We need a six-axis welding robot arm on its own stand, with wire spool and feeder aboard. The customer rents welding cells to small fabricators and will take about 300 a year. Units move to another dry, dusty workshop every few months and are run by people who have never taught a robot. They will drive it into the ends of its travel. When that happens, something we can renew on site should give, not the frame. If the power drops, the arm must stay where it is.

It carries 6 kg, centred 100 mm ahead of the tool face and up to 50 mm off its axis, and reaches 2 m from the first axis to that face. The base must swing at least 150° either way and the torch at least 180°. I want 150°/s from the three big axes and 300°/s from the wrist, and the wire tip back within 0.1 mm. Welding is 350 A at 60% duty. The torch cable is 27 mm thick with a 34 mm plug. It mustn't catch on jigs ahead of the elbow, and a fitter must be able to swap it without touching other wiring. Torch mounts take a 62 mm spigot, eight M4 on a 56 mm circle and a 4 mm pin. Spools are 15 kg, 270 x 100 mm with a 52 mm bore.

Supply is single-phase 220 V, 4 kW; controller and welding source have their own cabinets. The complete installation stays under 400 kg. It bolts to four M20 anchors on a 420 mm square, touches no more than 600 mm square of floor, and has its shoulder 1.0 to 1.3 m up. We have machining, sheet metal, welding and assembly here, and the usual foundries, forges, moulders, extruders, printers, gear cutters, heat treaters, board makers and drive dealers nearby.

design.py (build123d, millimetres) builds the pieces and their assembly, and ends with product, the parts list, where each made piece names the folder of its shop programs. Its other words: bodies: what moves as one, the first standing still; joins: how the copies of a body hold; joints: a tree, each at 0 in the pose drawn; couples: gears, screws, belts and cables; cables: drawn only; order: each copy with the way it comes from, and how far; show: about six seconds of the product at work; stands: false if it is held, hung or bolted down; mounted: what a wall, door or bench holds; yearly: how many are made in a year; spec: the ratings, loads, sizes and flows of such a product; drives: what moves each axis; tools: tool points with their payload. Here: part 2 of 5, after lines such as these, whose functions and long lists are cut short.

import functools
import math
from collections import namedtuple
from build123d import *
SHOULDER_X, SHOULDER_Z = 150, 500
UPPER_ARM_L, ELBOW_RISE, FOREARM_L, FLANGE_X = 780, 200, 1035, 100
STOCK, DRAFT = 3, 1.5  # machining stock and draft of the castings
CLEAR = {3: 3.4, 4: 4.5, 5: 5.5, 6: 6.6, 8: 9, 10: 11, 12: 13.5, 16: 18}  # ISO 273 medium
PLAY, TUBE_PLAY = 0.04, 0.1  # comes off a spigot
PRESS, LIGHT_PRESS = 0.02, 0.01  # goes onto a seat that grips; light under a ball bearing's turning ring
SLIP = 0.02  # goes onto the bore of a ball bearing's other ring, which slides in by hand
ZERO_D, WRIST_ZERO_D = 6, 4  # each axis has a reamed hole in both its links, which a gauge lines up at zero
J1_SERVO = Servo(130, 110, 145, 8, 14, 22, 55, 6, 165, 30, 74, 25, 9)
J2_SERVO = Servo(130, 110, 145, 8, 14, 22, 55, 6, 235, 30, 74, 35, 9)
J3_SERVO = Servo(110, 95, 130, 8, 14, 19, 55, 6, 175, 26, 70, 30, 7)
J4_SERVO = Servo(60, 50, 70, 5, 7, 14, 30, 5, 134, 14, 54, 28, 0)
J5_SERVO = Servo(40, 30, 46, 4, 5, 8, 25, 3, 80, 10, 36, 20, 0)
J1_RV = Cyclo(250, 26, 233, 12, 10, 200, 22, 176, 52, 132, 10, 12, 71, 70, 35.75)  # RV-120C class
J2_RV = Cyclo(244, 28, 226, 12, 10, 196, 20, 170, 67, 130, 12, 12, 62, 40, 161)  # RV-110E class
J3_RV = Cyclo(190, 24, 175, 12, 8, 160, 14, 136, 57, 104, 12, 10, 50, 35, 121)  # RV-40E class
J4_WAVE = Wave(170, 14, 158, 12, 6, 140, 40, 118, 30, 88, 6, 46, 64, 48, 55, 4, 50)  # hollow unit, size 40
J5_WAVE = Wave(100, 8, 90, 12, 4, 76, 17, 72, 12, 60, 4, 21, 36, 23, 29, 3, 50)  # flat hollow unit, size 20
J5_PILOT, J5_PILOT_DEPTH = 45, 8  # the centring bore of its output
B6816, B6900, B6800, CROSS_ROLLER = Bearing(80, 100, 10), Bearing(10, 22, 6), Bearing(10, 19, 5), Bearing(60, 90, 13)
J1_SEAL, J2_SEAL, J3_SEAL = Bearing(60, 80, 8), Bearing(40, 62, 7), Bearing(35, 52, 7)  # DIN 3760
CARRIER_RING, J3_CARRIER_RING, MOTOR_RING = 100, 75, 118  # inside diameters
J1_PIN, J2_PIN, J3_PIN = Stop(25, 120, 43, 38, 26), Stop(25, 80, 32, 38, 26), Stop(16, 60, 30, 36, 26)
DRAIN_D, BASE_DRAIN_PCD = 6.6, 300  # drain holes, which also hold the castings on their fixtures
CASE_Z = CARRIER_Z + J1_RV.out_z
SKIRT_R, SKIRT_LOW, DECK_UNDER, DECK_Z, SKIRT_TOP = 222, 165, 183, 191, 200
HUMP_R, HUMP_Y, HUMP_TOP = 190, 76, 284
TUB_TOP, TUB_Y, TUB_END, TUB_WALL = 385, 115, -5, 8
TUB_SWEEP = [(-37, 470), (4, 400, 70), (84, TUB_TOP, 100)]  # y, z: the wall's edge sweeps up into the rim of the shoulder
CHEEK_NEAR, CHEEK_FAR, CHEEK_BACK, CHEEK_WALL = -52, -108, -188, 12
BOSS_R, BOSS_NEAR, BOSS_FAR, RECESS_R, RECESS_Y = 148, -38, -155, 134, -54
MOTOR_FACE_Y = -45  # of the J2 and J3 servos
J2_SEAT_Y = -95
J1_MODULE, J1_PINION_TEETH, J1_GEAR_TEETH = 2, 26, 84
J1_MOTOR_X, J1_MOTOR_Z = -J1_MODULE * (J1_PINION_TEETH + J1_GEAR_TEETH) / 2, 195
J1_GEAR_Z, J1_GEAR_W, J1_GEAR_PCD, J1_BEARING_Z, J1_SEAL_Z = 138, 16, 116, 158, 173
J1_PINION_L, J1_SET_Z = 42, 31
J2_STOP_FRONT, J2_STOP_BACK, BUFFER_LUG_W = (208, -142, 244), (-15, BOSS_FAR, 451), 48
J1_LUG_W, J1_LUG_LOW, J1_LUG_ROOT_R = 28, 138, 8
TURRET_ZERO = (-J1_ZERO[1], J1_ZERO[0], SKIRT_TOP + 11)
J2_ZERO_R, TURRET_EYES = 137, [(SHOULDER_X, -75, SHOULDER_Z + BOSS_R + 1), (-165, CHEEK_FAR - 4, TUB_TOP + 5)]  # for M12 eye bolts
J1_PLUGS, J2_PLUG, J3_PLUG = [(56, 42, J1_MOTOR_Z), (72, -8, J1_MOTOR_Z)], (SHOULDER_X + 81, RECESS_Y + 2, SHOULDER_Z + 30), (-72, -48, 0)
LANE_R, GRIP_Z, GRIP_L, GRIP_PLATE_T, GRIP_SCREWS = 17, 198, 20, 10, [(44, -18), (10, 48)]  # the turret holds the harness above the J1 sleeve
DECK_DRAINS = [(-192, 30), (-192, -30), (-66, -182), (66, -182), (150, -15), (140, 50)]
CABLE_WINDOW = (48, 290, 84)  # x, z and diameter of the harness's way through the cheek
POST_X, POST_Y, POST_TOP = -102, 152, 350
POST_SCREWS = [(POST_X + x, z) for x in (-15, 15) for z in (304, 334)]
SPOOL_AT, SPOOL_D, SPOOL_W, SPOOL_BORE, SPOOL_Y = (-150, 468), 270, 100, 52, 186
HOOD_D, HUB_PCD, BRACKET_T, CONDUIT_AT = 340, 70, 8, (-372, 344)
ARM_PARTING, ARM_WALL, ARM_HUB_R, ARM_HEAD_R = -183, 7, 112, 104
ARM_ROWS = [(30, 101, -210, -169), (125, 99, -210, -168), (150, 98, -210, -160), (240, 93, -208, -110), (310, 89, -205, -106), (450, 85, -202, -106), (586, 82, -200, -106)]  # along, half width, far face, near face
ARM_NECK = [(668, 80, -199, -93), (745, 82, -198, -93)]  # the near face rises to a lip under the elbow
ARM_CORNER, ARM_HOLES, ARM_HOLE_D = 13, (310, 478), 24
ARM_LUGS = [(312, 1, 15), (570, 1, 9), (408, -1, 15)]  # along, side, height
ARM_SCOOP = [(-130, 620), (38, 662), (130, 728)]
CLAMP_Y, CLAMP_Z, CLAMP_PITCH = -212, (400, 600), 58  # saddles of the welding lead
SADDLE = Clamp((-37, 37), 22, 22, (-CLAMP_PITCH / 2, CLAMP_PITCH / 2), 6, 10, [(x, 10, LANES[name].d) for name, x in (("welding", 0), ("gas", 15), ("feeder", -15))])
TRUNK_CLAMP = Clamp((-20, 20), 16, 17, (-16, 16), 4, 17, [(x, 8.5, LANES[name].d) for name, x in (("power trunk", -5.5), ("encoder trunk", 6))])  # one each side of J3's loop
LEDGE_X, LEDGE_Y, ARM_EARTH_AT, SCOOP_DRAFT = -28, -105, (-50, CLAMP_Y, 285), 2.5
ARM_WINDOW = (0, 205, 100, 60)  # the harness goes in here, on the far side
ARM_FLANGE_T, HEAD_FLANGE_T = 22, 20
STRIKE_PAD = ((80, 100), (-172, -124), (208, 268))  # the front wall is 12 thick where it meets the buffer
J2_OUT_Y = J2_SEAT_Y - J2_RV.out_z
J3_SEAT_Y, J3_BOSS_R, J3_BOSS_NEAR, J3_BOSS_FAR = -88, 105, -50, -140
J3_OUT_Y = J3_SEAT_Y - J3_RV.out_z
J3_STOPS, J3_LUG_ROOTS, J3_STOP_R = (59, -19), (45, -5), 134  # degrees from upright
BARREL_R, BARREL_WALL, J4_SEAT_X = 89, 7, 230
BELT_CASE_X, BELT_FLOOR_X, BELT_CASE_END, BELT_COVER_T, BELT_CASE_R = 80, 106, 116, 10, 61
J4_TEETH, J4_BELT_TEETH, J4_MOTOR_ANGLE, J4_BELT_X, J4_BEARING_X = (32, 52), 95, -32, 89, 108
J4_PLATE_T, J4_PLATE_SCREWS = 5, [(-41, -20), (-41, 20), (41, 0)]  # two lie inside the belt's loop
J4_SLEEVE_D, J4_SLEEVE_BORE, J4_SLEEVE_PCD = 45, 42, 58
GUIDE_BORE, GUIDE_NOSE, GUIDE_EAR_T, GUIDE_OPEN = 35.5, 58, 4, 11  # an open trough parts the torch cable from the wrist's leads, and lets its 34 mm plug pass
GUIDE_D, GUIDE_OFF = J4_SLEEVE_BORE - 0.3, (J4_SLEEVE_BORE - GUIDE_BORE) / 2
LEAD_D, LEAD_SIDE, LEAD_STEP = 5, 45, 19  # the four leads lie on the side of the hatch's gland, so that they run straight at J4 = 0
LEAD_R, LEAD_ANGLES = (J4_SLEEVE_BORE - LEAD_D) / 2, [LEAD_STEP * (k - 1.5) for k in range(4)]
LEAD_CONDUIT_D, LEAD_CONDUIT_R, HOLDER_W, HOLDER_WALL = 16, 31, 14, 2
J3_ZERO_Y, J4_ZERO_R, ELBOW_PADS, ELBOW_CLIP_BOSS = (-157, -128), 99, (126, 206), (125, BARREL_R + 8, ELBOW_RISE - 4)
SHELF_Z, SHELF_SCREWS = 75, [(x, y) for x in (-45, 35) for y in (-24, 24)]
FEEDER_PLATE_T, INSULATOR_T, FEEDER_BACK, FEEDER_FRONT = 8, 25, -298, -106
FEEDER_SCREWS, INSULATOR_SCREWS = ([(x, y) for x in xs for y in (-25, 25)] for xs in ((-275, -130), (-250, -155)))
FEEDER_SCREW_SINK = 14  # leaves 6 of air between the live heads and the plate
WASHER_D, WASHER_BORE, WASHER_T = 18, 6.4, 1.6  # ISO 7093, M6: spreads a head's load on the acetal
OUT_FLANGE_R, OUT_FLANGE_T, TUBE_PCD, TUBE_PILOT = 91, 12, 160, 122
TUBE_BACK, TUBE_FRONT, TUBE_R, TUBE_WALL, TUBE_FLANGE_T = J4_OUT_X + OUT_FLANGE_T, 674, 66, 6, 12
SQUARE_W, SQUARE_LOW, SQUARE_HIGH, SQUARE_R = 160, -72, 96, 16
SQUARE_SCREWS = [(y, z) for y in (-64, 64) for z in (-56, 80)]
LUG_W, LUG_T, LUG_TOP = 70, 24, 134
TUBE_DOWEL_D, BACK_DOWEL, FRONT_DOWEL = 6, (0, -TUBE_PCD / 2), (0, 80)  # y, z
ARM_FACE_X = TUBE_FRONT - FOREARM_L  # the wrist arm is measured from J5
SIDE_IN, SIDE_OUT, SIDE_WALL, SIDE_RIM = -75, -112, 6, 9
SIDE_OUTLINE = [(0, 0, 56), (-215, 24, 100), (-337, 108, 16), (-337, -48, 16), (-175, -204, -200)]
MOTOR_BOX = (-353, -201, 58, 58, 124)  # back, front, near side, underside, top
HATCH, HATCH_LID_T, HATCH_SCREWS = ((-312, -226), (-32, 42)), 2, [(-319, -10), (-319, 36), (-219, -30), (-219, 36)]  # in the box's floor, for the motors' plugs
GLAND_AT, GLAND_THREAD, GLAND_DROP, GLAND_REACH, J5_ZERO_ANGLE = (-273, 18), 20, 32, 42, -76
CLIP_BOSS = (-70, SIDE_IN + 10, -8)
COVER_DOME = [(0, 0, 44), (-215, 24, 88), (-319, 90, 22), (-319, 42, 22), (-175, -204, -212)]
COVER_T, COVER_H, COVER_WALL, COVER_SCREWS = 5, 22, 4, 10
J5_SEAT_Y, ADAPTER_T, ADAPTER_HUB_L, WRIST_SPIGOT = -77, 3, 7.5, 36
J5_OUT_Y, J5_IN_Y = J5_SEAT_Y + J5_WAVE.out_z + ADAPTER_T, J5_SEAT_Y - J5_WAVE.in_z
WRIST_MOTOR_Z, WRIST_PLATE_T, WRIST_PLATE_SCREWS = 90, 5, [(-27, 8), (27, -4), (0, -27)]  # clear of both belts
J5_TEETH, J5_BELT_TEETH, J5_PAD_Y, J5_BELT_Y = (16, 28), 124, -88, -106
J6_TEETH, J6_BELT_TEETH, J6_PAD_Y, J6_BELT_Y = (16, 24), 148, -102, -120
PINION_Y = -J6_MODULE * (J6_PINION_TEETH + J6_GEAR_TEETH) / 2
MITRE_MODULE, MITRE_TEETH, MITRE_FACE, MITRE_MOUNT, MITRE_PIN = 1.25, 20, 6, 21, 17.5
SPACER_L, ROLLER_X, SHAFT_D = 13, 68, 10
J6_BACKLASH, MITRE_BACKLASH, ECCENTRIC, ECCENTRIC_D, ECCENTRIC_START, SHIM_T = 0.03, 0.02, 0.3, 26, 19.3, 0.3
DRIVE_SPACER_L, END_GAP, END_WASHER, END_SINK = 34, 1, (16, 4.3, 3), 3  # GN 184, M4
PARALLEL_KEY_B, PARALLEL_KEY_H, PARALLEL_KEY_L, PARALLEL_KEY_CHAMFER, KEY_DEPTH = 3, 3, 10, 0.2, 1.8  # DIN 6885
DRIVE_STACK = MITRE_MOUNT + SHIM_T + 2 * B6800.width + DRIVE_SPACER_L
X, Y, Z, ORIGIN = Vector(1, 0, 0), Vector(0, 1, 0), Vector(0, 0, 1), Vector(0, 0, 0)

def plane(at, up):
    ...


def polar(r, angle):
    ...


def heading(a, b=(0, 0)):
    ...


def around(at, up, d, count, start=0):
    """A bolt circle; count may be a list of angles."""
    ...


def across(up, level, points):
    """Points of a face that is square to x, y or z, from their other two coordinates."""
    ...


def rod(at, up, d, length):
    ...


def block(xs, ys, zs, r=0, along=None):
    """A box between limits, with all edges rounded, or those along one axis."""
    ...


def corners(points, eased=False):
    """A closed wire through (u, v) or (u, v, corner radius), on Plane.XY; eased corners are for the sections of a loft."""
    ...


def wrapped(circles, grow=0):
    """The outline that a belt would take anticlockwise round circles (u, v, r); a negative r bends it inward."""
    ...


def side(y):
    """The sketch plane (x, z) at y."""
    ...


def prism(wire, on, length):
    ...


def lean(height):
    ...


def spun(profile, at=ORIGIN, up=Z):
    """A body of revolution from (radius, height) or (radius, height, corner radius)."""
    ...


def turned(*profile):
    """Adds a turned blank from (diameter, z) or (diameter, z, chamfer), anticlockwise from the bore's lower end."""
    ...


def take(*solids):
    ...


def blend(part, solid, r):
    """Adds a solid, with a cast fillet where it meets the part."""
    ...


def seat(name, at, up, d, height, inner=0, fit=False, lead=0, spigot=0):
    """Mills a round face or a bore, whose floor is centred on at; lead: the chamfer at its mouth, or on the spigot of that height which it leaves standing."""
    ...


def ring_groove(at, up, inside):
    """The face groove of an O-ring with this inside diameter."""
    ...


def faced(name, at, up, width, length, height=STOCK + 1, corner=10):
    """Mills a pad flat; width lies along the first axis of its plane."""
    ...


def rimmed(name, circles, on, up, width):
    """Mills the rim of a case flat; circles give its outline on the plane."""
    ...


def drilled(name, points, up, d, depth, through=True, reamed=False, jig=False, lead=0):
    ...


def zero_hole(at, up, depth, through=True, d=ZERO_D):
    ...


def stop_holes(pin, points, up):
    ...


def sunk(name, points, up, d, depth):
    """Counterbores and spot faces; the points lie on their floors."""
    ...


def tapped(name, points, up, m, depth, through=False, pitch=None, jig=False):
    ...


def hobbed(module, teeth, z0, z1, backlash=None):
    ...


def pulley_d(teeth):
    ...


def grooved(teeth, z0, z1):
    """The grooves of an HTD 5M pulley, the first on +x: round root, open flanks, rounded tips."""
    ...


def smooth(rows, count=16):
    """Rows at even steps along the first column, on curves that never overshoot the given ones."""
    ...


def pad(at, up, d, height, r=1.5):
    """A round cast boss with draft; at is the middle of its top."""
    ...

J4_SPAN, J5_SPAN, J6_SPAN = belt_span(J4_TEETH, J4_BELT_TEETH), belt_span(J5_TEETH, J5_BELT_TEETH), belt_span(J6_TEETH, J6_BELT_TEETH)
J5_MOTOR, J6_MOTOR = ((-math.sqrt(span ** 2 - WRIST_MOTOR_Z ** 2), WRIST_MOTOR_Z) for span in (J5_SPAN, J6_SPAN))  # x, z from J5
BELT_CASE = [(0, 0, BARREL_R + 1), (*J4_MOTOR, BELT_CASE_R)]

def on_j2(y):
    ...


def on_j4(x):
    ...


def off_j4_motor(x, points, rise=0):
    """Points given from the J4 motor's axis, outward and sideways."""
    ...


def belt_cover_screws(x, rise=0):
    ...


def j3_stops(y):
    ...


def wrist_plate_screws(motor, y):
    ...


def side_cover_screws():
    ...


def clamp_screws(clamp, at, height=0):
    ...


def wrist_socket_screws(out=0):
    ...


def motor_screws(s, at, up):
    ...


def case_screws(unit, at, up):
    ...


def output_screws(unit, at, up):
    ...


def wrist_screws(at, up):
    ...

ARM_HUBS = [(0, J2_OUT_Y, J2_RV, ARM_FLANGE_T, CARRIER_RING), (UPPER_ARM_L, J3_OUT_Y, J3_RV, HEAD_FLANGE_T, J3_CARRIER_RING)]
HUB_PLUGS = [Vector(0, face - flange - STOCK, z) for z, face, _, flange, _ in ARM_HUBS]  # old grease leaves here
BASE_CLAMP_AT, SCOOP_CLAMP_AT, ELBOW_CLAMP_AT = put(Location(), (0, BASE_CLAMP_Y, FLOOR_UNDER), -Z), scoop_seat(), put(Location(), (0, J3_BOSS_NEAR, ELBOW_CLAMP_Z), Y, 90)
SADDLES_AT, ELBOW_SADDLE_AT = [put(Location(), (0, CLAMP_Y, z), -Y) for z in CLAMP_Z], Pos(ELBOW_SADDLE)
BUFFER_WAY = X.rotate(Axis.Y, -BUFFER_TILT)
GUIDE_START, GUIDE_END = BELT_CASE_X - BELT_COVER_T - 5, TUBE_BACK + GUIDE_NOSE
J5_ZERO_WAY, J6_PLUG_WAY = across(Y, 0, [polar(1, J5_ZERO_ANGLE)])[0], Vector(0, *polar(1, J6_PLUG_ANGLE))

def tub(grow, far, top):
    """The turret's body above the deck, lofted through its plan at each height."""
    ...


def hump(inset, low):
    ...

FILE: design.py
@functools.cache
def turret_casting():
    motor = Vector(J1_MOTOR_X, 0, J1_MOTOR_Z)
    with BuildPart() as turret:
        add(tub(0, CHEEK_FAR, TUB_SWEEP[0][1] + 5))
        take(prism(corners([(TUB_SWEEP[0][0], 500), *TUB_SWEEP, (200, TUB_TOP), (200, 500)]), Plane.YZ.offset(-300), 700), block((-300, SHOULDER_X), (-200, 200), (TUB_TOP, 500)))
        take(tub(-TUB_WALL, CHEEK_FAR + CHEEK_WALL, TUB_TOP - CHEEK_WALL) - block((-300, -2), (-200, CHEEK_NEAR), (100, 500)))  # the cheek is a box
        add(spun([(0, -BOSS_NEAR), (BOSS_R - 3, -BOSS_NEAR, 5), (BOSS_R, -CHEEK_FAR), (BOSS_R - 1, -BOSS_FAR, 4), (0, -BOSS_FAR)], on_j2(0), -Y))
        take(tub(-TUB_WALL, CHEEK_NEAR, 476) - block((-300, 66), (-200, 200), (TUB_TOP + 1, 500)), block((-300, TUB_END), (CHEEK_NEAR + 4, 200), (180, 400)), block((-300, -14), (CHEEK_FAR + CHEEK_WALL, 0), (180, 400), 12, Axis.Z))
        add(block((TUB_END - 6, TUB_END + 16), (TUB_Y - 26, TUB_Y + 4), (DECK_Z - 2, TUB_TOP + 3), 5))  # the wall ends in a post
        add(block((CHEEK_BACK - 6, -95), (CHEEK_FAR - 24, CHEEK_FAR + 17), (TUB_TOP - 18, TUB_TOP + 5), 4))  # accessory pad
        take(spun([(0, RECESS_Y), (RECESS_R - 3, RECESS_Y, 5), (RECESS_R, BOSS_NEAR + 0.5), (0, BOSS_NEAR + 0.5)], on_j2(0), Y))
        blend(turret, block((SHOULDER_X - 68, SHOULDER_X + 68), (RECESS_Y - 2, MOTOR_FACE_Y + STOCK), (SHOULDER_Z - 68, SHOULDER_Z + 68), 12, Axis.Y), 3)
        add(pad(J2_PLUG, Y, 20, 6))
        low, high = (Vector(J2_STOP_FRONT) + BUFFER_WAY.cross(Y) * way * BUFFER_LUG_W / 2 for way in (-1, 1))
        lug = prism(corners([(SHOULDER_X, low.Z - 14), (low.X - 18, low.Z - 14), (low.X, low.Z), (high.X, high.Z), (SHOULDER_X, high.Z)]), side(CHEEK_FAR + 10), CHEEK_FAR + 10 - low.Y + BUFFER_LUG_W / 2)
        add(lug.fillet(5, lug.edges()))  # lug of the forward stop
        add(prism(corners([(166, 250), (166, 300, 8), (209, 318, 8), (190, 250)]), side(CHEEK_FAR + 9), 19))
        add(prism(wrapped([(J2_STOP_BACK[0], J2_STOP_BACK[2], 26), (30, 462, 36)]), side(BOSS_FAR + J2_PIN.seat), J2_PIN.seat))  # lug of the backward stop
        blend(turret, spun([(0, DECK_UNDER), (SKIRT_R - 18, DECK_UNDER, 4), (SKIRT_R - 17, SKIRT_LOW), (SKIRT_R, SKIRT_LOW, 3), (SKIRT_R - 1, SKIRT_TOP, 7), (HUMP_R - 6, SKIRT_TOP, 3), (HUMP_R - 12, DECK_Z), (0, DECK_Z)]), 2)
        add(hump(0, DECK_Z - 3))
        blend(turret, block((POST_X - 28, POST_X + 28), (POST_Y - 24, POST_Y + STOCK), (HUMP_TOP - 12, POST_TOP), 4), 4)  # post for the spool bracket
        take(hump(8, DECK_UNDER - 2))
        flank = [(J1_LUG_W / 2, J1_LUG_LOW, 3), (J1_LUG_W / 2, SKIRT_LOW - 3, J1_LUG_ROOT_R), (J1_LUG_W / 2 + 9, SKIRT_LOW + 6)]
        add(prism(corners(flank + [(-y, *rest) for y, *rest in flank[::-1]]), Plane.YZ.offset(SKIRT_R - 28), 25.5))  # J1 stop lug
        add(block((SKIRT_R - 36, SKIRT_R - 14), (-40, 40), (SKIRT_LOW + 2, DECK_UNDER + 4), 3))  # ties the lug to the deck
        add(block((HUMP_R + 4, SKIRT_R - 1.5), (-15, 15), (SKIRT_TOP - 12, TURRET_ZERO[2]), 2.5).rotate(Axis.Z, heading(TURRET_ZERO)))  # lug of J1's zero hole
        add(spun([(0, CASE_Z - STOCK), (130, CASE_Z - STOCK), (131, 136, 4), (104, 146, 8), (103, DECK_UNDER + 2), (0, DECK_UNDER + 2)]))  # gear case
        add(pad(motor - Z * 68, -Z, 80, 58, 6))
        add(block((J1_MOTOR_X - 68, J1_MOTOR_X + 68), (-68, 68), (166, J1_MOTOR_Z + STOCK), 12, Axis.Z))
        add([pad(at, Z, 22, 6) for at in J1_PLUGS] + [pad((*p, GRIP_Z), Z, 18, 9) for p in GRIP_SCREWS] + [pad(TURRET_EYES[0], Z, 30, 8)])
        take(*turret_rooms())
    return turret.part


def turret_rooms():
    """The cored rooms: J1 gear case with its pinion pocket, J2 reducer well, and the harness window."""
    low, top = J1_RV.pilot / 2 - STOCK, J1_BEARING_Z
    gears = spun([(0, 80), (low, 80), (low, 127), (90, 127), (90, top, 3), (B6816.od / 2 - STOCK, top), (B6816.od / 2 - STOCK, top + 7), (34, top + 7), (34, 215), (0, 215)])
    well = spun([(0, 20), (21, 20), (21, -J2_SEAT_Y - J2_RV.depth - 2 + STOCK), (J2_RV.pilot / 2 - STOCK, -J2_SEAT_Y - J2_RV.depth - 2 + STOCK), (J2_RV.pilot / 2 - STOCK, STOCK - J2_SEAT_Y),
                 (126, STOCK - J2_SEAT_Y), (127, 180), (0, 180)], on_j2(0), -Y)
    return gears, rod((J1_MOTOR_X, 0, 135), Z, 66, 80), well, rod((CABLE_WINDOW[0], CHEEK_FAR + 20, CABLE_WINDOW[1]), -Y, CABLE_WINDOW[2], 30)


def servo_seat(s, at, up, seal, wall):
    """The face, pilot, seal bore and threads for a servo that drives a cycloidal reducer."""
    faced("motor pad", at, up, s.frame + 10, s.frame + 10, 8)
    seat("motor pilot", at - up * 7, up, s.pilot + PLAY, 7, fit=True, lead=0.8)
    if seal:
        seat("seal bore", at - up * (11 + seal.width), up, seal.od, 4 + seal.width, fit=True, lead=1)
        seat("way for the input gear", at - up * (wall + 1), up, seal.bore + 8, wall - 10 - seal.width)
    tapped("motor screws", motor_screws(s, at, up), up, s.screw, 19)


def reducer_seat(unit, at, up, face):
    seat("reducer face", at, up, face, STOCK + 1, inner=unit.pilot - 20)
    seat("reducer pilot", at - up * (unit.depth + 2), up, unit.pilot + PLAY, unit.depth + 2, fit=True, lead=1)
    tapped("case screws", case_screws(unit, at, up), up, unit.screw, 17 if unit is J1_RV else 20, jig=unit is J3_RV)


def make_turret():
    with BuildPart() as turret:
        add(turret_casting())
        drilled("drains", across(Z, SKIRT_TOP, DECK_DRAINS), Z, DRAIN_D, SKIRT_TOP - DECK_UNDER + 1, jig=True)
        reducer_seat(J1_RV, Vector(0, 0, CASE_Z), -Z, 268)
        seat("bearing seat", (0, 0, J1_BEARING_Z + B6816.width + 0.5), -Z, B6816.od + SLIP, B6816.width + 0.5, fit=True, lead=0.8)
        seat("relief", (0, 0, J1_SEAL_Z - 1), -Z, 94, 4)
        seat("seal bore", (0, 0, J1_SEAL_Z + J1_SEAL.width), -Z, J1_SEAL.od, J1_SEAL.width + 1, fit=True, lead=1)
        servo_seat(J1_SERVO, Vector(J1_MOTOR_X, 0, J1_MOTOR_Z), Z, None, 0)
        ring_groove((J1_MOTOR_X, 0, J1_MOTOR_Z), Z, MOTOR_RING)
        reducer_seat(J2_RV, on_j2(J2_SEAT_Y), -Y, 250)
        stop_holes(J2_PIN, [J2_STOP_BACK], -Y)
        servo_seat(J2_SERVO, on_j2(MOTOR_FACE_Y), Y, J2_SEAL, 28)
        faced("spool post", (POST_X, POST_Y, 322), Y, 70, 72)
        tapped("spool bracket", across(Y, POST_Y, POST_SCREWS), Y, 8, 16)
        tapped("forward buffer", [Vector(J2_STOP_FRONT)], BUFFER_WAY, 10, 20, jig=True)
        tapped("J1 grease plugs", [Vector(at) for at in J1_PLUGS], Z, 10, J1_MOTOR_Z - J1_BEARING_Z, through=True, pitch=1, jig=True)
        tapped("J2 grease plug", [Vector(J2_PLUG)], Y, 10, 24, through=True, pitch=1, jig=True)
        tapped("grip plate", across(Z, GRIP_Z, GRIP_SCREWS), Z, 6, 12, jig=True)
        tapped("eye bolt", [Vector(TURRET_EYES[0])], Z, 12, 21, jig=True)
        tapped("eye bolt", [Vector(TURRET_EYES[1])], Z, 12, 21, jig=True)
        zero_hole(TURRET_ZERO, Z, TURRET_ZERO[2] - SKIRT_LOW)
        zero_hole(on_j2(BOSS_FAR) - X * J2_ZERO_R, -Y, 12, False)
    return turret.part


def make_j1_centre_gear():
    tip, hub = J1_MODULE * (J1_GEAR_TEETH + 2), J1_BEARING_Z - J1_GEAR_Z
    with BuildPart() as gear:
        turned((J1_RV.hub + PLAY, 0, 0.8), (tip, 0, 0.8), (tip, J1_GEAR_W, 0.8), (86, J1_GEAR_W), (86, hub), (B6816.bore + LIGHT_PRESS, hub), (B6816.bore + LIGHT_PRESS, hub + B6816.width, 0.8), (J1_RV.hub + PLAY, hub + B6816.width, 0.8))
        sunk("screw heads", around((0, 0, 9), Z, J1_GEAR_PCD, 6), Z, 10, J1_GEAR_W - 9)
        drilled("screws", around((0, 0, 9), Z, J1_GEAR_PCD, 6), Z, CLEAR[5], 9)
        hobbed(J1_MODULE, J1_GEAR_TEETH, 0, J1_GEAR_W)
    return gear.part


def keyway(s, z0, z1):
    """DIN 6885 keyway on +x, JS9 wide."""
    return block((0, s.shaft / 2 + s.key * 0.45), (-s.key / 2, s.key / 2), (z0, z1))


def make_j1_pinion():
    tip, bore = J1_MODULE * (J1_PINION_TEETH + 2), J1_SERVO.shaft + 0.02
    with BuildPart() as pinion:
        turned((bore, 0, 0.5), (tip, 0, 0.8), (tip, J1_GEAR_W + 2, 0.8), (44, J1_GEAR_W + 2), (44, J1_PINION_L, 0.8), (bore, J1_PINION_L, 0.8))
        take(keyway(J1_SERVO, 0, J1_PINION_L))
        tapped("set screw", [Vector(-22, 0, J1_SET_Z)], -X, 6, 12, through=True, jig=True)
        hobbed(J1_MODULE, J1_PINION_TEETH, 0, J1_GEAR_W + 2)
    return pinion.part


def make_spool_bracket():
    """Drawn from the far side: x as on the turret, y up."""
    with BuildPart() as bracket:
        with BuildSketch():
            add(Face(wrapped([(POST_X + 15, 304, 14), (POST_X + 15, 334, 14), (*SPOOL_AT, 58), (*CONDUIT_AT, 22), (POST_X - 15, 304, 14)])))
            with Locations((SPOOL_AT[0] - 70, SPOOL_AT[1] - 90)):
                Circle(40, mode=Mode.SUBTRACT)
            with Locations(*POST_SCREWS):
                Circle(CLEAR[8] / 2, mode=Mode.SUBTRACT)
            with Locations(CONDUIT_AT):
                Circle(CLEAR[8] / 2, mode=Mode.SUBTRACT)
        extrude(amount=BRACKET_T)
        tapped("spool hub", around((*SPOOL_AT, BRACKET_T), Z, HUB_PCD, 4, 45), Z, 6, BRACKET_T, through=True, jig=True)
    return bracket.part


# ================================================================ upper arm
def beam(inset):
    """The arm's box section: flat faces, round edges, and draft from the parting on both flanks."""
    def section(z, half, far, near):
        half, far, near, r = half - inset, far + inset, near - inset, ARM_CORNER - inset
        a, b = half - lean(ARM_PARTING - far), half - lean(near - ARM_PARTING)
        return Plane.XY.offset(z) * corners([(half, ARM_PARTING), (b, near, r), (-b, near, r), (-half, ARM_PARTING), (-a, far, r), (a, far, r)])

    root, neck = (Solid.make_loft([section(*row) for row in rows], ruled=True) for rows in (ARM_ROWS[:2], ARM_ROWS[-1:] + ARM_NECK))
    return root + Solid.make_loft([section(*row) for row in smooth(ARM_ROWS[1:], 12)]) + neck


def arm_hub(z, r, face, far, unit, flange):
    """A hub with its raised flange and spigot, and the dish on the far side that holds the screw heads."""
    rough = unit.centre / 2 + STOCK
    outside = spun([(0, far), (r - 1, far, 6), (r, ARM_PARTING + 1), (r - 1, face - 2, 5), (unit.out_d / 2 + 2, face - 2), (unit.out_d / 2, face + STOCK), (rough + 1, face + STOCK), (rough, face + 5 + STOCK), (0, face + 5 + STOCK)], (0, 0, z), Y)
    return outside, pad((0, face - flange - STOCK, z), Y, 2 * r - 22, 45, 3)


def arm_room():
    """The core: the hollow of the beam, with its prints through the scoop, the window and the two side holes."""
    x, z, length, width = ARM_WINDOW
    hollow = beam(ARM_WALL) & block((-150, 150), (-250, -100), (ARM_HUB_R + 6, UPPER_ARM_L - ARM_HEAD_R - 4))
    hollow -= block((LEDGE_X - 25, LEDGE_X + 25), (LEDGE_Y - 9, -90), (612, 680), 3)  # ledge of the trunks' clamp
    hollow -= block(*STRIKE_PAD, 4)
    window = prism(wrapped([(x, z - (length - width) / 2, width / 2), (x, z + (length - width) / 2, width / 2)]), side(-190), 40)
    return hollow + window + [rod((0, -125, z), Y, ARM_HOLE_D, 40) for z in ARM_HOLES]

def arm_scoop():
    outline = corners([ARM_SCOOP[0], (*ARM_SCOOP[1], 60), ARM_SCOOP[2], (130, 800), (-130, 800)])
    return Solid.extrude(Face(side(-80) * outline), Vector(0, J3_OUT_Y - 3 + 80, SCOOP_DRAFT))


@functools.cache
def upper_arm_casting():
    hub, hub_dish = arm_hub(0, ARM_HUB_R, J2_OUT_Y, -214, J2_RV, ARM_FLANGE_T)
    head, head_dish = arm_hub(UPPER_ARM_L, ARM_HEAD_R, J3_OUT_Y, -202, J3_RV, HEAD_FLANGE_T)
    with BuildPart() as arm:
        add(beam(0))
        take(arm_scoop())
        blend(arm, [hub, head], 6)
        add([pad((0, ARM_ROWS[-1][3] + 3, z), Y, 40, 8, 2.5) for z in ARM_HOLES])
        for z, way, height in ARM_LUGS:  # lugs for cable clips
            flank = min(smooth(ARM_ROWS, 60), key=lambda row: abs(row[0] - z))[1]
            add(Solid.make_loft([side(y) * corners([(way * (flank - 6), z - half, 1), (way * (flank + out), z - half / 2, 3), (way * (flank + out), z + half / 2, 3), (way * (flank - 6), z + half, 1)])
                                 for y, out, half in ((ARM_PARTING - 4, height - 1, 23), (ARM_PARTING, height, 24), (-130, height / 2, 20))], ruled=True))
        add([Solid.make_loft([side(y) * wrapped([(way * CLAMP_PITCH / 2, z, r) for way in (-1, 1)]) for y, r in ((-196, 14), (CLAMP_Y - 2, 12))]) for z in CLAMP_Z])  # pads of the saddles
        add(block((-10, 10), (ARM_PARTING - 13, ARM_PARTING + 13), (-ARM_HUB_R - 0.5, 6 - ARM_HUB_R)))  # the stub of the gate
        add(Solid.make_loft([side(y) * wrapped([(-J2_ZERO_R, 0, r), (8 - ARM_HUB_R, 0, r + 5)]) for y, r in ((ARM_PARTING - 9, 9.6), (ARM_PARTING, 10), (ARM_PARTING + 15, 9.4))], ruled=True))  # ear of J2's zero hole
        add(pad(Vector(ARM_EARTH_AT) - Y * 2, -Y, 22, 11))
        take(hub_dish, head_dish, arm_room())
    return arm.part


def make_upper_arm():
    with BuildPart() as arm:
        add(upper_arm_casting())
        for (z, face, unit, flange, ring), plug in zip(ARM_HUBS, HUB_PLUGS):
            seat("top of the spigot", (0, face + 5, z), Y, unit.centre + 14, STOCK + 1)
            seat("flange and spigot", (0, face, z), Y, unit.out_d + 8, 6, inner=unit.centre - PLAY, fit=True, lead=1, spigot=5)
            ring_groove((0, face, z), Y, ring)
            tapped("grease outlet", [plug], -Y, 10, flange + 2 * STOCK + 5, through=True, pitch=1, jig=True)
            seat("screw face", (0, face - flange, z), -Y, unit.out_pcd + 2 * unit.out_screw + 2, STOCK + 1, inner=unit.out_pcd - 2 * unit.out_screw - 2)
            drilled("carrier screws", output_screws(unit, (0, face - flange, z), -Y), -Y, CLEAR[unit.out_screw], flange)
            drilled("drains", around((0, face - 2, z), Y, unit.out_d + 20, 4, 45), Y, DRAIN_D, flange + STOCK - 2, jig=True)
        for z in CLAMP_Z:
            faced("saddle pad", (0, CLAMP_Y, z), -Y, 90, 32)
        tapped("saddle screws", [p for at in SADDLES_AT for p in clamp_screws(SADDLE, at)], -Y, SADDLE.screw, 12)
        faced("earth pad", ARM_EARTH_AT, -Y, 30, 30)
        tapped("earth screw", [Vector(ARM_EARTH_AT)], -Y, 5, 8.5)
        tapped("trunk clamp", clamp_screws(TRUNK_CLAMP, SCOOP_CLAMP_AT), Plane(SCOOP_CLAMP_AT).z_dir, TRUNK_CLAMP.screw, 10, jig=True)
        tapped("eye bolt", [Vector(0, J3_ZERO_Y[0], UPPER_ARM_L + ARM_HEAD_R)], Z, 10, 18, jig=True)
        zero_hole((-J2_ZERO_R, ARM_PARTING - 9, 0), -Y, 24)
        zero_hole((-ARM_HEAD_R, J3_ZERO_Y[0], UPPER_ARM_L), -X, 10, False)
    return arm.part


# ================================================================ elbow
def belt_case(grow, x0, x1, rise=0):
    return prism(wrapped([(y, z + rise, r) for y, z, r in BELT_CASE], grow), Plane.YZ.offset(x0), x1 - x0)


def elbow_rooms():
    """The cored rooms: the barrel with its seats, the belt case with the motor's window, and the J3 reducer well."""
    bore, seat_r, inner = B6816.od / 2 - STOCK, J4_WAVE.body / 2 - STOCK, BARREL_R - BARREL_WALL
    barrel = spun([(0, 90), (bore, 90), (bore, 120), (inner, 120, 6), (inner, J4_SEAT_X - 22, 5), (seat_r, J4_SEAT_X - 22), (seat_r, 260), (0, 260)], on_j4(0), X)
    window = block((90, 130), (J4_SPAN - 33, J4_SPAN + 33), (-32, 32), 5, Axis.X).moved(Pos(0, 0, ELBOW_RISE) * Rot(J4_MOTOR_ANGLE, 0, 0))
    floor, pilot = -J3_SEAT_Y - J3_RV.depth - 2 + STOCK, J3_RV.pilot / 2 - STOCK
    well = spun([(0, 20), (18, 20), (18, floor), (pilot, floor), (pilot, STOCK - J3_SEAT_Y), (98, STOCK - J3_SEAT_Y), (98.5, 170), (0, 170)], ORIGIN, -Y)
    return barrel, belt_case(-11, 60, BELT_FLOOR_X - 2, ELBOW_RISE), window, well


@functools.cache
def elbow_casting():
    neck = [(0, 0, J3_BOSS_R - 3), (178, 150, 26), (170, 196, 30), (114, 196, 26), (58, 122, -30)]
    with BuildPart() as elbow:
        case = belt_case(0, BELT_CASE_X - STOCK, BELT_CASE_END, ELBOW_RISE)
        add(case.fillet(4, case.edges().group_by(Axis.X)[-1]))
        blend(elbow, spun([(0, 100), (BARREL_R - 1, 100), (BARREL_R, J4_SEAT_X - 20, 3), (BARREL_R + 2, J4_SEAT_X - 17, 2), (BARREL_R + 2, J4_SEAT_X + STOCK), (0, J4_SEAT_X + STOCK)], on_j4(0), X), 4)
        add(block((104, J4_SEAT_X - 2), (-26, 26), (ELBOW_RISE + 70, ELBOW_RISE + 97), 4))  # accessory pad
        add([pad((x, 0, ELBOW_RISE + 102), Z, 22, 8) for x in ELBOW_PADS])
        add(block((J4_SEAT_X - 16, J4_SEAT_X - 1), (-J4_ZERO_R - 8, 4 - BARREL_R), (ELBOW_RISE - 10, ELBOW_RISE + 10), 3))  # lug of J4's zero hole
        add(pad(ELBOW_CLIP_BOSS, Y, 22, 12))  # boss for a cable clip
        cheek = prism(wrapped(neck), side(J3_BOSS_NEAR - 1), 35)
        add(cheek.fillet(6, cheek.edges().filter_by(Axis.Y, reverse=True)))
        add(prism(corners([(-55, 40), (-55, 130), (30, 122), (20, 108, 4)]), Plane.YZ.offset(96), 12))  # web under the barrel
        blend(elbow, spun([(0, -J3_BOSS_NEAR), (J3_BOSS_R - 1, -J3_BOSS_NEAR, 7), (J3_BOSS_R + 1, -J3_BOSS_FAR, 2), (0, -J3_BOSS_FAR)], ORIGIN, -Y), 4)
        add(block((-58, 58), (J3_BOSS_NEAR - 2, MOTOR_FACE_Y + STOCK), (-58, 58), 11, Axis.Y))
        add(pad(J3_PLUG, Y, 18, 6))
        add(block((-66, 100), (-60, 36), (SHELF_Z - 13, SHELF_Z), 3))  # shelf for the feeder
        add(block((SADDLE.ends[0] - 2, SADDLE.ends[1] + 2), (-SADDLE.width / 2 - 2, SADDLE.width / 2 + 2), (-28, 0), 2).moved(ELBOW_SADDLE_AT))  # pad of the saddle
        add([prism(wrapped([(p.X, p.Z, 17), (*polar(J3_BOSS_R - 9, 90 - root), 21)]), side(J3_BOSS_FAR + J3_PIN.seat), J3_PIN.seat) for p, root in zip(j3_stops(0), J3_LUG_ROOTS)])  # lugs of the J3 stops
        take(*elbow_rooms())
    return elbow.part


def make_elbow_housing():
    with BuildPart() as elbow:
        add(elbow_casting())
        reducer_seat(J3_RV, Vector(0, J3_SEAT_Y, 0), -Y, 194)
        stop_holes(J3_PIN, j3_stops(J3_BOSS_FAR), -Y)
        servo_seat(J3_SERVO, Vector(0, MOTOR_FACE_Y, 0), Y, J3_SEAL, 27)
        seat("J4 reducer face", on_j4(J4_SEAT_X), X, 190, STOCK + 1, inner=120)
        seat("J4 reducer bore", on_j4(J4_SEAT_X - 23), X, J4_WAVE.body + PLAY, 23, fit=True, lead=1)
        tapped("J4 reducer screws", case_screws(J4_WAVE, on_j4(J4_SEAT_X), X), X, J4_WAVE.screw, 14)
        rimmed("cover face", BELT_CASE, plane(on_j4(BELT_CASE_X), X), -X, 11)
        for at in off_j4_motor(BELT_FLOOR_X, [(0, 0), (-24, 0)], ELBOW_RISE):
            seat("motor plate seat", at, -X, 98, 3)
        seat("bearing bore", on_j4(121), -X, B6816.od + PLAY, 121 - BELT_FLOOR_X + 2, fit=True, lead=0.8)
        tapped("motor plate", off_j4_motor(BELT_FLOOR_X, J4_PLATE_SCREWS, ELBOW_RISE), -X, 5, BELT_CASE_END - BELT_FLOOR_X + 3, through=True, jig=True)
        tapped("cover screws", belt_cover_screws(BELT_CASE_X, ELBOW_RISE), -X, 5, 12)
        tapped("feeder plate", across(Z, SHELF_Z, SHELF_SCREWS), Z, 8, 13, through=True, jig=True)
        tapped("wrist sockets", wrist_socket_screws(), Y, 4, 10, jig=True)
        tapped("trunk clamp", clamp_screws(TRUNK_CLAMP, ELBOW_CLAMP_AT), Y, TRUNK_CLAMP.screw, 10, jig=True)
        tapped("saddle screws", clamp_screws(SADDLE, ELBOW_SADDLE_AT), Z, SADDLE.screw, 12, jig=True)
        tapped("cable clip", [Vector(ELBOW_CLIP_BOSS)], Y, 6, 9, jig=True)
        tapped("eye bolts", [Vector(x, 0, ELBOW_RISE + 102) for x in ELBOW_PADS], Z, 8, 13, jig=True)
        zero_hole((-J3_BOSS_R - 1, J3_ZERO_Y[1], 0), -X, 9)
        zero_hole((J4_SEAT_X - 1, -J4_ZERO_R, ELBOW_RISE), X, 15)
        tapped("J3 grease plug", [Vector(J3_PLUG)], Y, 10, 25, through=True, pitch=1, jig=True)
    return elbow.part


@functools.cache
def belt_cover_casting():
    back = BELT_CASE_X - BELT_COVER_T
    with BuildPart() as cover:
        lid = Solid.make_loft([Plane.YZ.offset(x) * wrapped(BELT_CASE, grow) for x, grow in ((BELT_CASE_X + STOCK, 0), (back, -0.5))], ruled=True)
        add(lid.fillet(1.5, lid.edges().group_by(Axis.X)[0]))
        take(Solid.make_loft([Plane.YZ.offset(x) * wrapped(BELT_CASE, grow) for x, grow in ((BELT_CASE_X + STOCK + 1, -11), (back + 4, -12))], ruled=True))
        add(pad((BELT_CASE_X - 2, 0, 0), X, 70, 5))
        take(pad((back - 1, 0, 0), -X, J4_SLEEVE_D - 8, 12))
    return cover.part


def make_belt_cover():
    back = BELT_CASE_X - BELT_COVER_T
    with BuildPart() as cover:
        add(belt_cover_casting())
        rimmed("joint face", BELT_CASE, Plane.YZ.offset(BELT_CASE_X), X, 12)
        seat("sleeve bore", (back - 1, 0, 0), X, J4_SLEEVE_D + 0.2, BELT_COVER_T, fit=True)
        drilled("screws", belt_cover_screws(BELT_CASE_X), X, CLEAR[5], BELT_COVER_T)
        tapped("sleeve screws", around((BELT_CASE_X - 2, 0, 0), X, J4_SLEEVE_PCD, 4, 45), X, 4, BELT_COVER_T - 2, through=True)
    return cover.part


def motor_plate(s, screws, screw, outline, thick):
    """A servo's plate; it slides along x in its slots to tension the belt."""
    with BuildPart() as plate:
        with BuildSketch():
            add(Face(wrapped(outline)))
            Circle(s.pilot / 2 + 0.15, mode=Mode.SUBTRACT)
            with Locations(*screws):
                SlotCenterToCenter(2, CLEAR[screw], mode=Mode.SUBTRACT)
        extrude(amount=thick)
        tapped("servo", motor_screws(s, (0, 0, thick), Z), Z, s.screw, thick, through=True)
    return plate.part


def make_j4_motor_plate():
    a, b, c = J4_PLATE_SCREWS
    return motor_plate(J4_SERVO, J4_PLATE_SCREWS, 5, [(*c, 7), (24, 25, 9), (-24, 25, 9), (*b, 7.5), (*a, 7.5), (-24, -25, 9), (24, -25, 9)], J4_PLATE_T)


def make_wrist_motor_plate():
    a, b, c = WRIST_PLATE_SCREWS
    return motor_plate(J5_SERVO, WRIST_PLATE_SCREWS, 4, [(*b, 6.5), (16, 16, 7), (-16, 16, 7), (*a, 6.5), (-16, -16, 7), (*c, 6), (16, -16, 7)], WRIST_PLATE_T)


J4_PULLEY_X = J4_BELT_X - 7
J4_PULLEY_L = J4_SEAT_X - J4_WAVE.in_z - J4_PULLEY_X


def make_j4_pulley_shaft():
    tip, shoulder, end, journal = pulley_d(J4_TEETH[1]), J4_BEARING_X - J4_PULLEY_X, J4_PULLEY_L, B6816.bore + LIGHT_PRESS
    with BuildPart() as shaft:
        turned((66, 0, 1), (tip, 0, 0.5), (tip, 17), (86, 17, 0.5), (86, shoulder), (journal, shoulder), (journal, shoulder + 12, 1), (75, shoulder + 12), (75, end + 3, 0.5),
               (J4_WAVE.in_d + PLAY, end + 3, 0.5), (J4_WAVE.in_d + PLAY, end), (J4_WAVE.bore + 1, end), (J4_WAVE.bore + 1, end - 7, 0.5), (66, end - 7))
        drilled("screws", around((0, 0, end), Z, J4_WAVE.in_pcd, 6), Z, CLEAR[4], 7)
        grooved(J4_TEETH[1], 0, 13)
    return shaft.part


def make_j4_cable_sleeve():
    length = TUBE_BACK - BELT_CASE_X + BELT_COVER_T
    with BuildPart() as sleeve:
        turned((J4_SLEEVE_BORE, -5, 2), (69, -5, 1), (69, 0), (J4_SLEEVE_D, 0), (J4_SLEEVE_D, length, 0.5), (J4_SLEEVE_BORE, length, 0.5))
        drilled("screws", around((0, 0, -5), -Z, J4_SLEEVE_PCD, 4, 45), -Z, CLEAR[4], 5)
    return sleeve.part


def make_torch_cable_guide():
    """The wrist's leads are laid into its four grooves, and the J4 sleeve shuts them in. The sleeve's back face is z = 0, the leads lie toward +x."""
    length = GUIDE_END - GUIDE_START
    with BuildPart() as guide:
        with BuildSketch(Plane.XY.offset(-GUIDE_EAR_T)):
            Circle(GUIDE_D / 2)
        extrude(amount=GUIDE_EAR_T + length)
        with BuildSketch(Plane.XY.offset(-GUIDE_EAR_T)):
            SlotCenterToCenter(J4_SLEEVE_PCD, 11, rotation=90)
            with PolarLocations(J4_SLEEVE_PCD / 2, 2, 90):
                Circle(CLEAR[4] / 2, mode=Mode.SUBTRACT)
        extrude(amount=GUIDE_EAR_T)
        r, flare = GUIDE_BORE / 2, 0.3
        take(spun([(0, -GUIDE_EAR_T), (r + flare, -GUIDE_EAR_T), (r, 2 - GUIDE_EAR_T), (r, length - 2), (r + flare, length), (0, length)], (-GUIDE_OFF, 0, 0)))
        with BuildSketch(Plane.XY.offset(-GUIDE_EAR_T)):
            with Locations((-GUIDE_OPEN, 0)):
                Rectangle(GUIDE_D, GUIDE_D, align=(Align.MAX, Align.CENTER))
            with PolarLocations(LEAD_R + 2, len(LEAD_ANGLES), LEAD_ANGLES[0], LEAD_STEP * len(LEAD_ANGLES)):
                SlotCenterToCenter(4, LEAD_D)
        extrude(amount=GUIDE_EAR_T + length, mode=Mode.SUBTRACT)
        with BuildSketch(Plane.XZ.rotated((0, 0, LEAD_ANGLES[0]))):  # beyond the sleeve the ribs end, and the leads rise to their conduit
            with Locations((LEAD_R - LEAD_D / 2 + 0.2, TUBE_BACK + 4 - GUIDE_START)):
                Rectangle(2 * LEAD_D, GUIDE_NOSE - HOLDER_W - 10, align=Align.MIN)
        revolve(axis=Axis.Z, revolution_arc=LEAD_ANGLES[-1] - LEAD_ANGLES[0], mode=Mode.SUBTRACT)
    return guide.part


def make_feeder_plate():
    with BuildPart() as plate:
        with BuildSketch():
            with Locations(((FEEDER_BACK + 52) / 2, 0)):
                RectangleRounded(52 - FEEDER_BACK, 80, 8)
            with Locations(*SHELF_SCREWS):
                Circle(CLEAR[8] / 2, mode=Mode.SUBTRACT)
            with Locations(*INSULATOR_SCREWS):
                Circle(CLEAR[6] / 2, mode=Mode.SUBTRACT)
        extrude(amount=FEEDER_PLATE_T)
    return plate.part


def make_feeder_insulator():
    """The feeder is at welding potential: its screws end in this block, and other screws hold the block to the plate."""
    with BuildPart() as insulator:
        with BuildSketch():
            with Locations(((FEEDER_BACK + FEEDER_FRONT) / 2, 0)):
                RectangleRounded(FEEDER_FRONT - FEEDER_BACK, 80, 8)
        extrude(amount=INSULATOR_T)
        sunk("screw heads", across(Z, FEEDER_SCREW_SINK, FEEDER_SCREWS), -Z, WASHER_D + 1, FEEDER_SCREW_SINK)
        drilled("feeder screws", across(Z, FEEDER_SCREW_SINK, FEEDER_SCREWS), -Z, CLEAR[6], INSULATOR_T - FEEDER_SCREW_SINK)
        tapped("plate screws", across(Z, 0, INSULATOR_SCREWS), -Z, 6, 14)
    return insulator.part


# ================================================================ forearm
def make_j4_output_flange():
    """Its bore carries the end of the J4 sleeve, and so keeps that off the reducer's fast shaft."""
    rim, pilot, top, bore = 2 * OUT_FLANGE_R, J4_WAVE.out_d + PLAY, OUT_FLANGE_T, J4_SLEEVE_D + 0.4
    with BuildPart() as flange:
        turned((bore, 0, 1), (pilot, 0), (pilot, -3, 0.6), (172, -3), (172, -28, 0.5), (rim, -28, 1), (rim, top, 1), (TUBE_PILOT - TUBE_PLAY, top), (TUBE_PILOT - TUBE_PLAY, top + 4, 0.8), (bore, top + 4, 2))
        drilled("reducer screws", output_screws(J4_WAVE, (0, 0, top + 4), Z), Z, CLEAR[6], top + 4)
        tapped("tube screws", around((0, 0, top), Z, TUBE_PCD, 8, 22.5), Z, 6, top + 3, through=True)
        drilled("dowel", [Vector(*BACK_DOWEL, top)], Z, TUBE_DOWEL_D - PRESS, top + 3, reamed=True, lead=0.4)
    return flange.part


def square_flange(x0, x1, grow=0):
    w, low, high = SQUARE_W / 2 + grow, SQUARE_LOW - grow, SQUARE_HIGH + grow
    return block((x0, x1), (-w, w), (low, high), SQUARE_R, Axis.X)


def tube_core():
    r = TUBE_R - TUBE_WALL - 1
    return spun([(0, TUBE_BACK - 95), (r, TUBE_BACK - 90), (r, TUBE_FRONT + 120), (0, TUBE_FRONT + 125)], ORIGIN, X)


@functools.cache
def forearm_tube_casting():
    back, front = TUBE_BACK + TUBE_FLANGE_T, TUBE_FRONT - TUBE_FLANGE_T
    with BuildPart() as tube:
        add(spun([(0, TUBE_BACK - STOCK), (OUT_FLANGE_R, TUBE_BACK - STOCK), (OUT_FLANGE_R, back, 2), (TUBE_R + 1, back, 5), (TUBE_R - 1, front, 5), (78, front), (78, front + 4), (0, front + 4)], ORIGIN, X))
        add(square_flange(front, TUBE_FRONT + STOCK))
        add(block((TUBE_BACK + 1, TUBE_BACK + 1 + LUG_T), (-LUG_W / 2 + 12, LUG_W / 2 - 12), (50, 100), 3))
        add(block((TUBE_BACK + 1.5, TUBE_BACK + LUG_T), (-LUG_W / 2, LUG_W / 2), (88, LUG_TOP), 4))  # lug for a cable bracket
        add(block((TUBE_BACK + 1, TUBE_BACK + LUG_T), (-J4_ZERO_R - 7, J4_ZERO_R + 7), (-11, 11), 3))  # two ears; the far one has J4's zero hole
        take(tube_core())
    return tube.part


def make_forearm_tube():
    with BuildPart() as tube:
        add(forearm_tube_casting())
        for x, up, face in ((TUBE_BACK, -X, 2 * OUT_FLANGE_R + 4), (TUBE_FRONT, X, 244)):
            seat("flange face", (x, 0, 0), up, face, STOCK + 1, inner=110)
            seat("pilot", Vector(x, 0, 0) - up * 6, up, TUBE_PILOT, 6, fit=True, lead=0.8)
        drilled("back flange", around((TUBE_BACK, 0, 0), -X, TUBE_PCD, 8, 22.5), -X, CLEAR[6], TUBE_FLANGE_T)
        drilled("front flange", across(X, TUBE_FRONT, SQUARE_SCREWS), X, CLEAR[8], TUBE_FLANGE_T)
        drilled("back dowel", across(X, TUBE_BACK, [BACK_DOWEL]), -X, TUBE_DOWEL_D + SLIP, TUBE_FLANGE_T, reamed=True, lead=0.4)
        drilled("front dowel", across(X, TUBE_FRONT, [FRONT_DOWEL]), X, TUBE_DOWEL_D + SLIP, TUBE_FLANGE_T, reamed=True, lead=0.4)
        tapped("cable bracket", [Vector(TUBE_BACK + LUG_T / 2 + 1, y, LUG_TOP) for y in (-20, 20)], Z, 6, 12, jig=True)
        zero_hole((TUBE_BACK + LUG_T, -J4_ZERO_R, 0), X, LUG_T - 1)
    return tube.part


def side_plate(grow0, y0, grow1, y1):
    return Solid.make_loft([side(y) * wrapped(SIDE_OUTLINE, grow) for grow, y in ((grow0, y0), (grow1, y1))], ruled=True)


def wrist_arm_rooms():
    """The cored rooms: the motor box with its two windows, its side hole and its hatch, the J5 seat, and the torch cable's way."""
    back, front, near, low, high = MOTOR_BOX
    box = block((back + 8, front - 7), (SIDE_IN - 2, near - 5), (low + 8, high - 8), 5)
    windows = [block((x - 22, x + 22), (-120, -60), (z - 21.5, z + 21.5), 3, Axis.Y) for x, z in (J5_MOTOR, J6_MOTOR)]
    holes = [rod((-289, near - 10, 89), Y, 20, 30), block(*HATCH, (low - 2, low + 12), 8, Axis.Z)]
    return box, *windows, *holes, rod((0, -60, 0), -Y, J5_WAVE.body - 2 * STOCK, 60), spun([(0, -20), (46, -20), (46, 0), (40, 11), (44, 30), (0, 30)], (ARM_FACE_X, 0, 0), X)


@functools.cache
def wrist_arm_casting():
    back, front, near, low, high = MOTOR_BOX
    floor, face = SIDE_IN - SIDE_WALL, ARM_FACE_X + TUBE_FLANGE_T + 1
    with BuildPart() as arm:
        beam = side_plate(0.7, SIDE_IN, 0, SIDE_OUT - STOCK)
        add(beam.fillet(5, beam.edges().group_by(Axis.Y)[-1]))
        with BuildSketch(Plane.XY.offset(low)) as plan:  # the motor box, which sweeps into the side arm
            add(Face(corners([(back + 0.5, SIDE_IN - 12), (front + 44, SIDE_IN - 12), (front + 44, SIDE_IN - 1), (front, SIDE_IN - 1, 40), (front - 2, near, 12), (back + 0.5, near, 12)])))
        roof = Plane(Vector(0, SIDE_IN - 14, high - 0.4), z_dir=Z.rotate(Axis.X, -1))  # draft
        box = extrude(plan.sketch, high - low, mode=Mode.PRIVATE).solid().split(roof, Keep.BOTTOM)
        levels = box.faces().sort_by(Axis.Z)
        box = box.fillet(9, [e for level in (levels[0], levels[-1]) for e in level.edges() if e.center().Y > SIDE_IN + 2])
        add(box & side_plate(-0.4, 100, -0.4, -100))
        add(square_flange(ARM_FACE_X - STOCK, face))
        add(pad((ARM_FACE_X - 4 - STOCK, 0, 0), -X, TUBE_PILOT + 4, 6))
        add(prism(corners([(face - 2, -36), (face - 2, -79), (-262, -79)]), Plane.XY.offset(-62), 124) & side_plate(-1, 0, -1, -100))  # gusset
        add(prism(corners([(face - 2, 40), (face - 2, -78), (-290, -78), (-290, -72)]), Plane.XY.offset(-48), 7))  # web under the torch cable
        blend(arm, prism(wrapped([(0, 0, 53), (-50, 60, 8), (-72, 10, 8)]), side(SIDE_IN + 3), 6), 2)  # raised face round J5
        add(pad(CLIP_BOSS, Y, 14, 12))
        take(side_plate(-SIDE_RIM - 0.7, floor, -SIDE_RIM, SIDE_OUT - 5))
        add(pad((0, J5_SEAT_Y - 13, 0), -Y, J5_WAVE.od, 10))
        for (x, z), y in ((J5_MOTOR, J5_PAD_Y), (J6_MOTOR, J6_PAD_Y)):  # pads of the motor plates
            add(block((x - 33 - 8 * (y == J6_PAD_Y), x + 33), (y - 2, floor + 1), (z - 33, high - 6), 5, Axis.Y))
        take(*wrist_arm_rooms())
    return arm.part


def make_wrist_arm():
    with BuildPart() as arm:
        add(wrist_arm_casting())
        seat("top of the spigot", (ARM_FACE_X - 4, 0, 0), -X, TUBE_PILOT + 10, STOCK + 1, inner=80)
        seat("flange and spigot", (ARM_FACE_X, 0, 0), -X, 250, 5, inner=TUBE_PILOT - TUBE_PLAY, fit=True, lead=0.8, spigot=4)
        tapped("tube screws", across(X, ARM_FACE_X, SQUARE_SCREWS), -X, 8, 20)
        seat("J5 reducer face", (0, J5_SEAT_Y, 0), Y, J5_WAVE.od + 2, STOCK + 3, inner=60)
        seat("J5 reducer bore", (0, J5_SEAT_Y - 14, 0), Y, J5_WAVE.body + PLAY, 14, fit=True, lead=0.8)
        tapped("J5 reducer screws", case_screws(J5_WAVE, (0, J5_SEAT_Y, 0), Y), Y, J5_WAVE.screw, 9)
        rimmed("cover face", SIDE_OUTLINE, side(SIDE_OUT), -Y, SIDE_RIM)
        for motor, y in ((J5_MOTOR, J5_PAD_Y), (J6_MOTOR, J6_PAD_Y)):
            faced("motor pad", (motor[0], y, motor[1] - 5), -Y, 69, 59, 3, corner=3)
            tapped("motor plate", wrist_plate_screws(motor, y), -Y, 4, 8.2)
        tapped("cover screws", across(Y, SIDE_OUT, side_cover_screws()), -Y, 4, 10)
        drilled("dowel", across(X, ARM_FACE_X, [FRONT_DOWEL]), -X, TUBE_DOWEL_D - PRESS, 10, through=False, reamed=True, lead=0.4)
        tapped("hatch screws", across(Z, MOTOR_BOX[3], HATCH_SCREWS), -Z, 4, 8, through=True, jig=True)
        tapped("cable clip", [Vector(CLIP_BOSS)], Y, 6, 10, jig=True)
        zero_hole(J5_ZERO_WAY * (SIDE_OUTLINE[0][2] + 0.5) + Y * (SIDE_OUT + 14), J5_ZERO_WAY, 5, False, WRIST_ZERO_D)
    return arm.part


def make_hatch_lid():
    """Shuts the floor of the motor box; it is bedded on flange sealant."""
    (x0, x1), (y0, y1) = HATCH
    with BuildPart() as lid:
        with BuildSketch():
            with Locations(((x0 + x1) / 2, (y0 + y1) / 2)):
                RectangleRounded(x1 - x0 + 26, y1 - y0 + 14, 6)
            with Locations(GLAND_AT):
                Circle(GLAND_THREAD / 2 + 0.25, mode=Mode.SUBTRACT)
            with Locations(*HATCH_SCREWS):
                Circle(CLEAR[4] / 2, mode=Mode.SUBTRACT)
        extrude(amount=HATCH_LID_T)
    return lid.part

@functools.cache
def side_cover_casting():
    def dome(grow, z0, z1, r):
        body = Solid.make_loft([Plane.XY.offset(z) * wrapped(COVER_DOME, grow - z * 0.12) for z in (z0, z1)], ruled=True)
        return body.fillet(r, body.edges().group_by(Axis.Z)[-1])

    with BuildPart() as cover:
        add(Solid.make_loft([Plane.XY.offset(z) * wrapped(SIDE_OUTLINE, grow) for z, grow in ((-STOCK, 0), (COVER_T, -0.3))], ruled=True))
        blend(cover, dome(0, 1, COVER_H, 8), 3)
        take(dome(-COVER_WALL, -STOCK - 1, COVER_H - COVER_WALL, 4))
    return cover.part


def make_side_cover():
    with BuildPart() as cover:
        add(side_cover_casting())
        faced("joint face", (-148, 30, 0), -Z, 430, 210)
        drilled("screws", across(Z, 0, side_cover_screws()), -Z, CLEAR[4], COVER_T)
    return cover.part


def make_j5_adapter():
    """Lies between the J5 reducer's output, whose face is z = 0, and the wrist body. It centres the one on the other, and holds the bearing that locates the J6 drive shaft."""
    pilot, seat_d, floor = J5_PILOT - PLAY, B6800.od + SLIP, -SHIM_T - B6800.width
    with BuildPart() as adapter:
        turned((16.5, -ADAPTER_HUB_L), (pilot, -ADAPTER_HUB_L, 0.5), (pilot, 0), (J5_WAVE.out_d, 0, 0.3), (J5_WAVE.out_d, ADAPTER_T, 0.3), (WRIST_SPIGOT, ADAPTER_T, 0.4), (WRIST_SPIGOT, 0),
               (seat_d, 0, 0.3), (seat_d, floor), (16.5, floor))
        drilled("screws", wrist_screws((0, 0, ADAPTER_T), Z), Z, CLEAR[4], ADAPTER_T)
    return adapter.part


def make_j5_pulley():
    """Its bearing is bonded where the drive shaft's spacer puts it, 1 off the seat's floor."""
    tip, pilot, floor = pulley_d(J5_TEETH[1]), J5_WAVE.bore - PLAY, DRIVE_STACK - B6800.width - 1 - PINION_Y + J5_IN_Y
    with BuildPart() as pulley:
        turned((16.5, -4), (pilot, -4, 0.4), (pilot, 0), (tip, 0, 0.5), (tip, 12, 0.5), (B6800.od + SLIP, 12, 0.4), (B6800.od + SLIP, floor), (16.5, floor))
        sunk("screw heads", around((0, 0, 8), Z, J5_WAVE.in_pcd, 6), Z, 6, 4)
        drilled("screws", around((0, 0, 8), Z, J5_WAVE.in_pcd, 6), Z, CLEAR[3], 8)
        grooved(J5_TEETH[1], 0, 12)
    return pulley.part


J6_PULLEY_Z = PINION_Y - J6_BELT_Y - 6  # from the point where the mitre gears' axes cross
J6_HUB_L, KEY_Z = J6_PULLEY_Z - DRIVE_STACK, DRIVE_STACK + 1 + PARALLEL_KEY_L / 2
J6_KEYWAY = SHAFT_D / 2 + PARALLEL_KEY_H - KEY_DEPTH + 0.2


def make_j6_pulley():
    tip, bore, floor = pulley_d(J6_TEETH[1]), SHAFT_D + 0.02, 12 - END_SINK
    with BuildPart() as pulley:
        turned((bore, -J6_HUB_L, 0.3), (15, -J6_HUB_L, 0.3), (15, 0), (tip, 0, 0.5), (tip, 12, 0.5), (END_WASHER[0] + 2, 12, 0.4), (END_WASHER[0] + 2, floor), (bore, floor))
        grooved(J6_TEETH[1], 0, 12)
        take(block((0, J6_KEYWAY), (-PARALLEL_KEY_B / 2, PARALLEL_KEY_B / 2), (-J6_HUB_L, floor)))
    return pulley.part


# ================================================================ wrist
MITRE_START = 9  # the shafts begin this far from the point where the mitre gears' axes cross


def make_j6_drive_shaft():
    """Slides through both bearings, so that it is drawn by hand when its shim is changed."""
    length, d = J6_PULLEY_Z + 12 - END_SINK - END_GAP - MITRE_START, SHAFT_D - 0.01
    with BuildPart() as shaft:
        turned((0, 0), (d, 0, 0.5), (d, length, 0.5), (0, length))
        faced("keyseat", (SHAFT_D / 2 - KEY_DEPTH, 0, KEY_Z - MITRE_START), X, PARALLEL_KEY_B, PARALLEL_KEY_L, KEY_DEPTH, corner=1.25)
        drilled("cross pin", [Vector(SHAFT_D / 2 + 0.1, 0, MITRE_PIN - MITRE_START)], X, 3 - PRESS, SHAFT_D + 0.2, reamed=True, jig=True)
        tapped("end screw", [Z * length], Z, 4, 12, jig=True)
    return shaft.part


PINION_SHOULDER = MITRE_MOUNT + 2 * B6900.width + SPACER_L
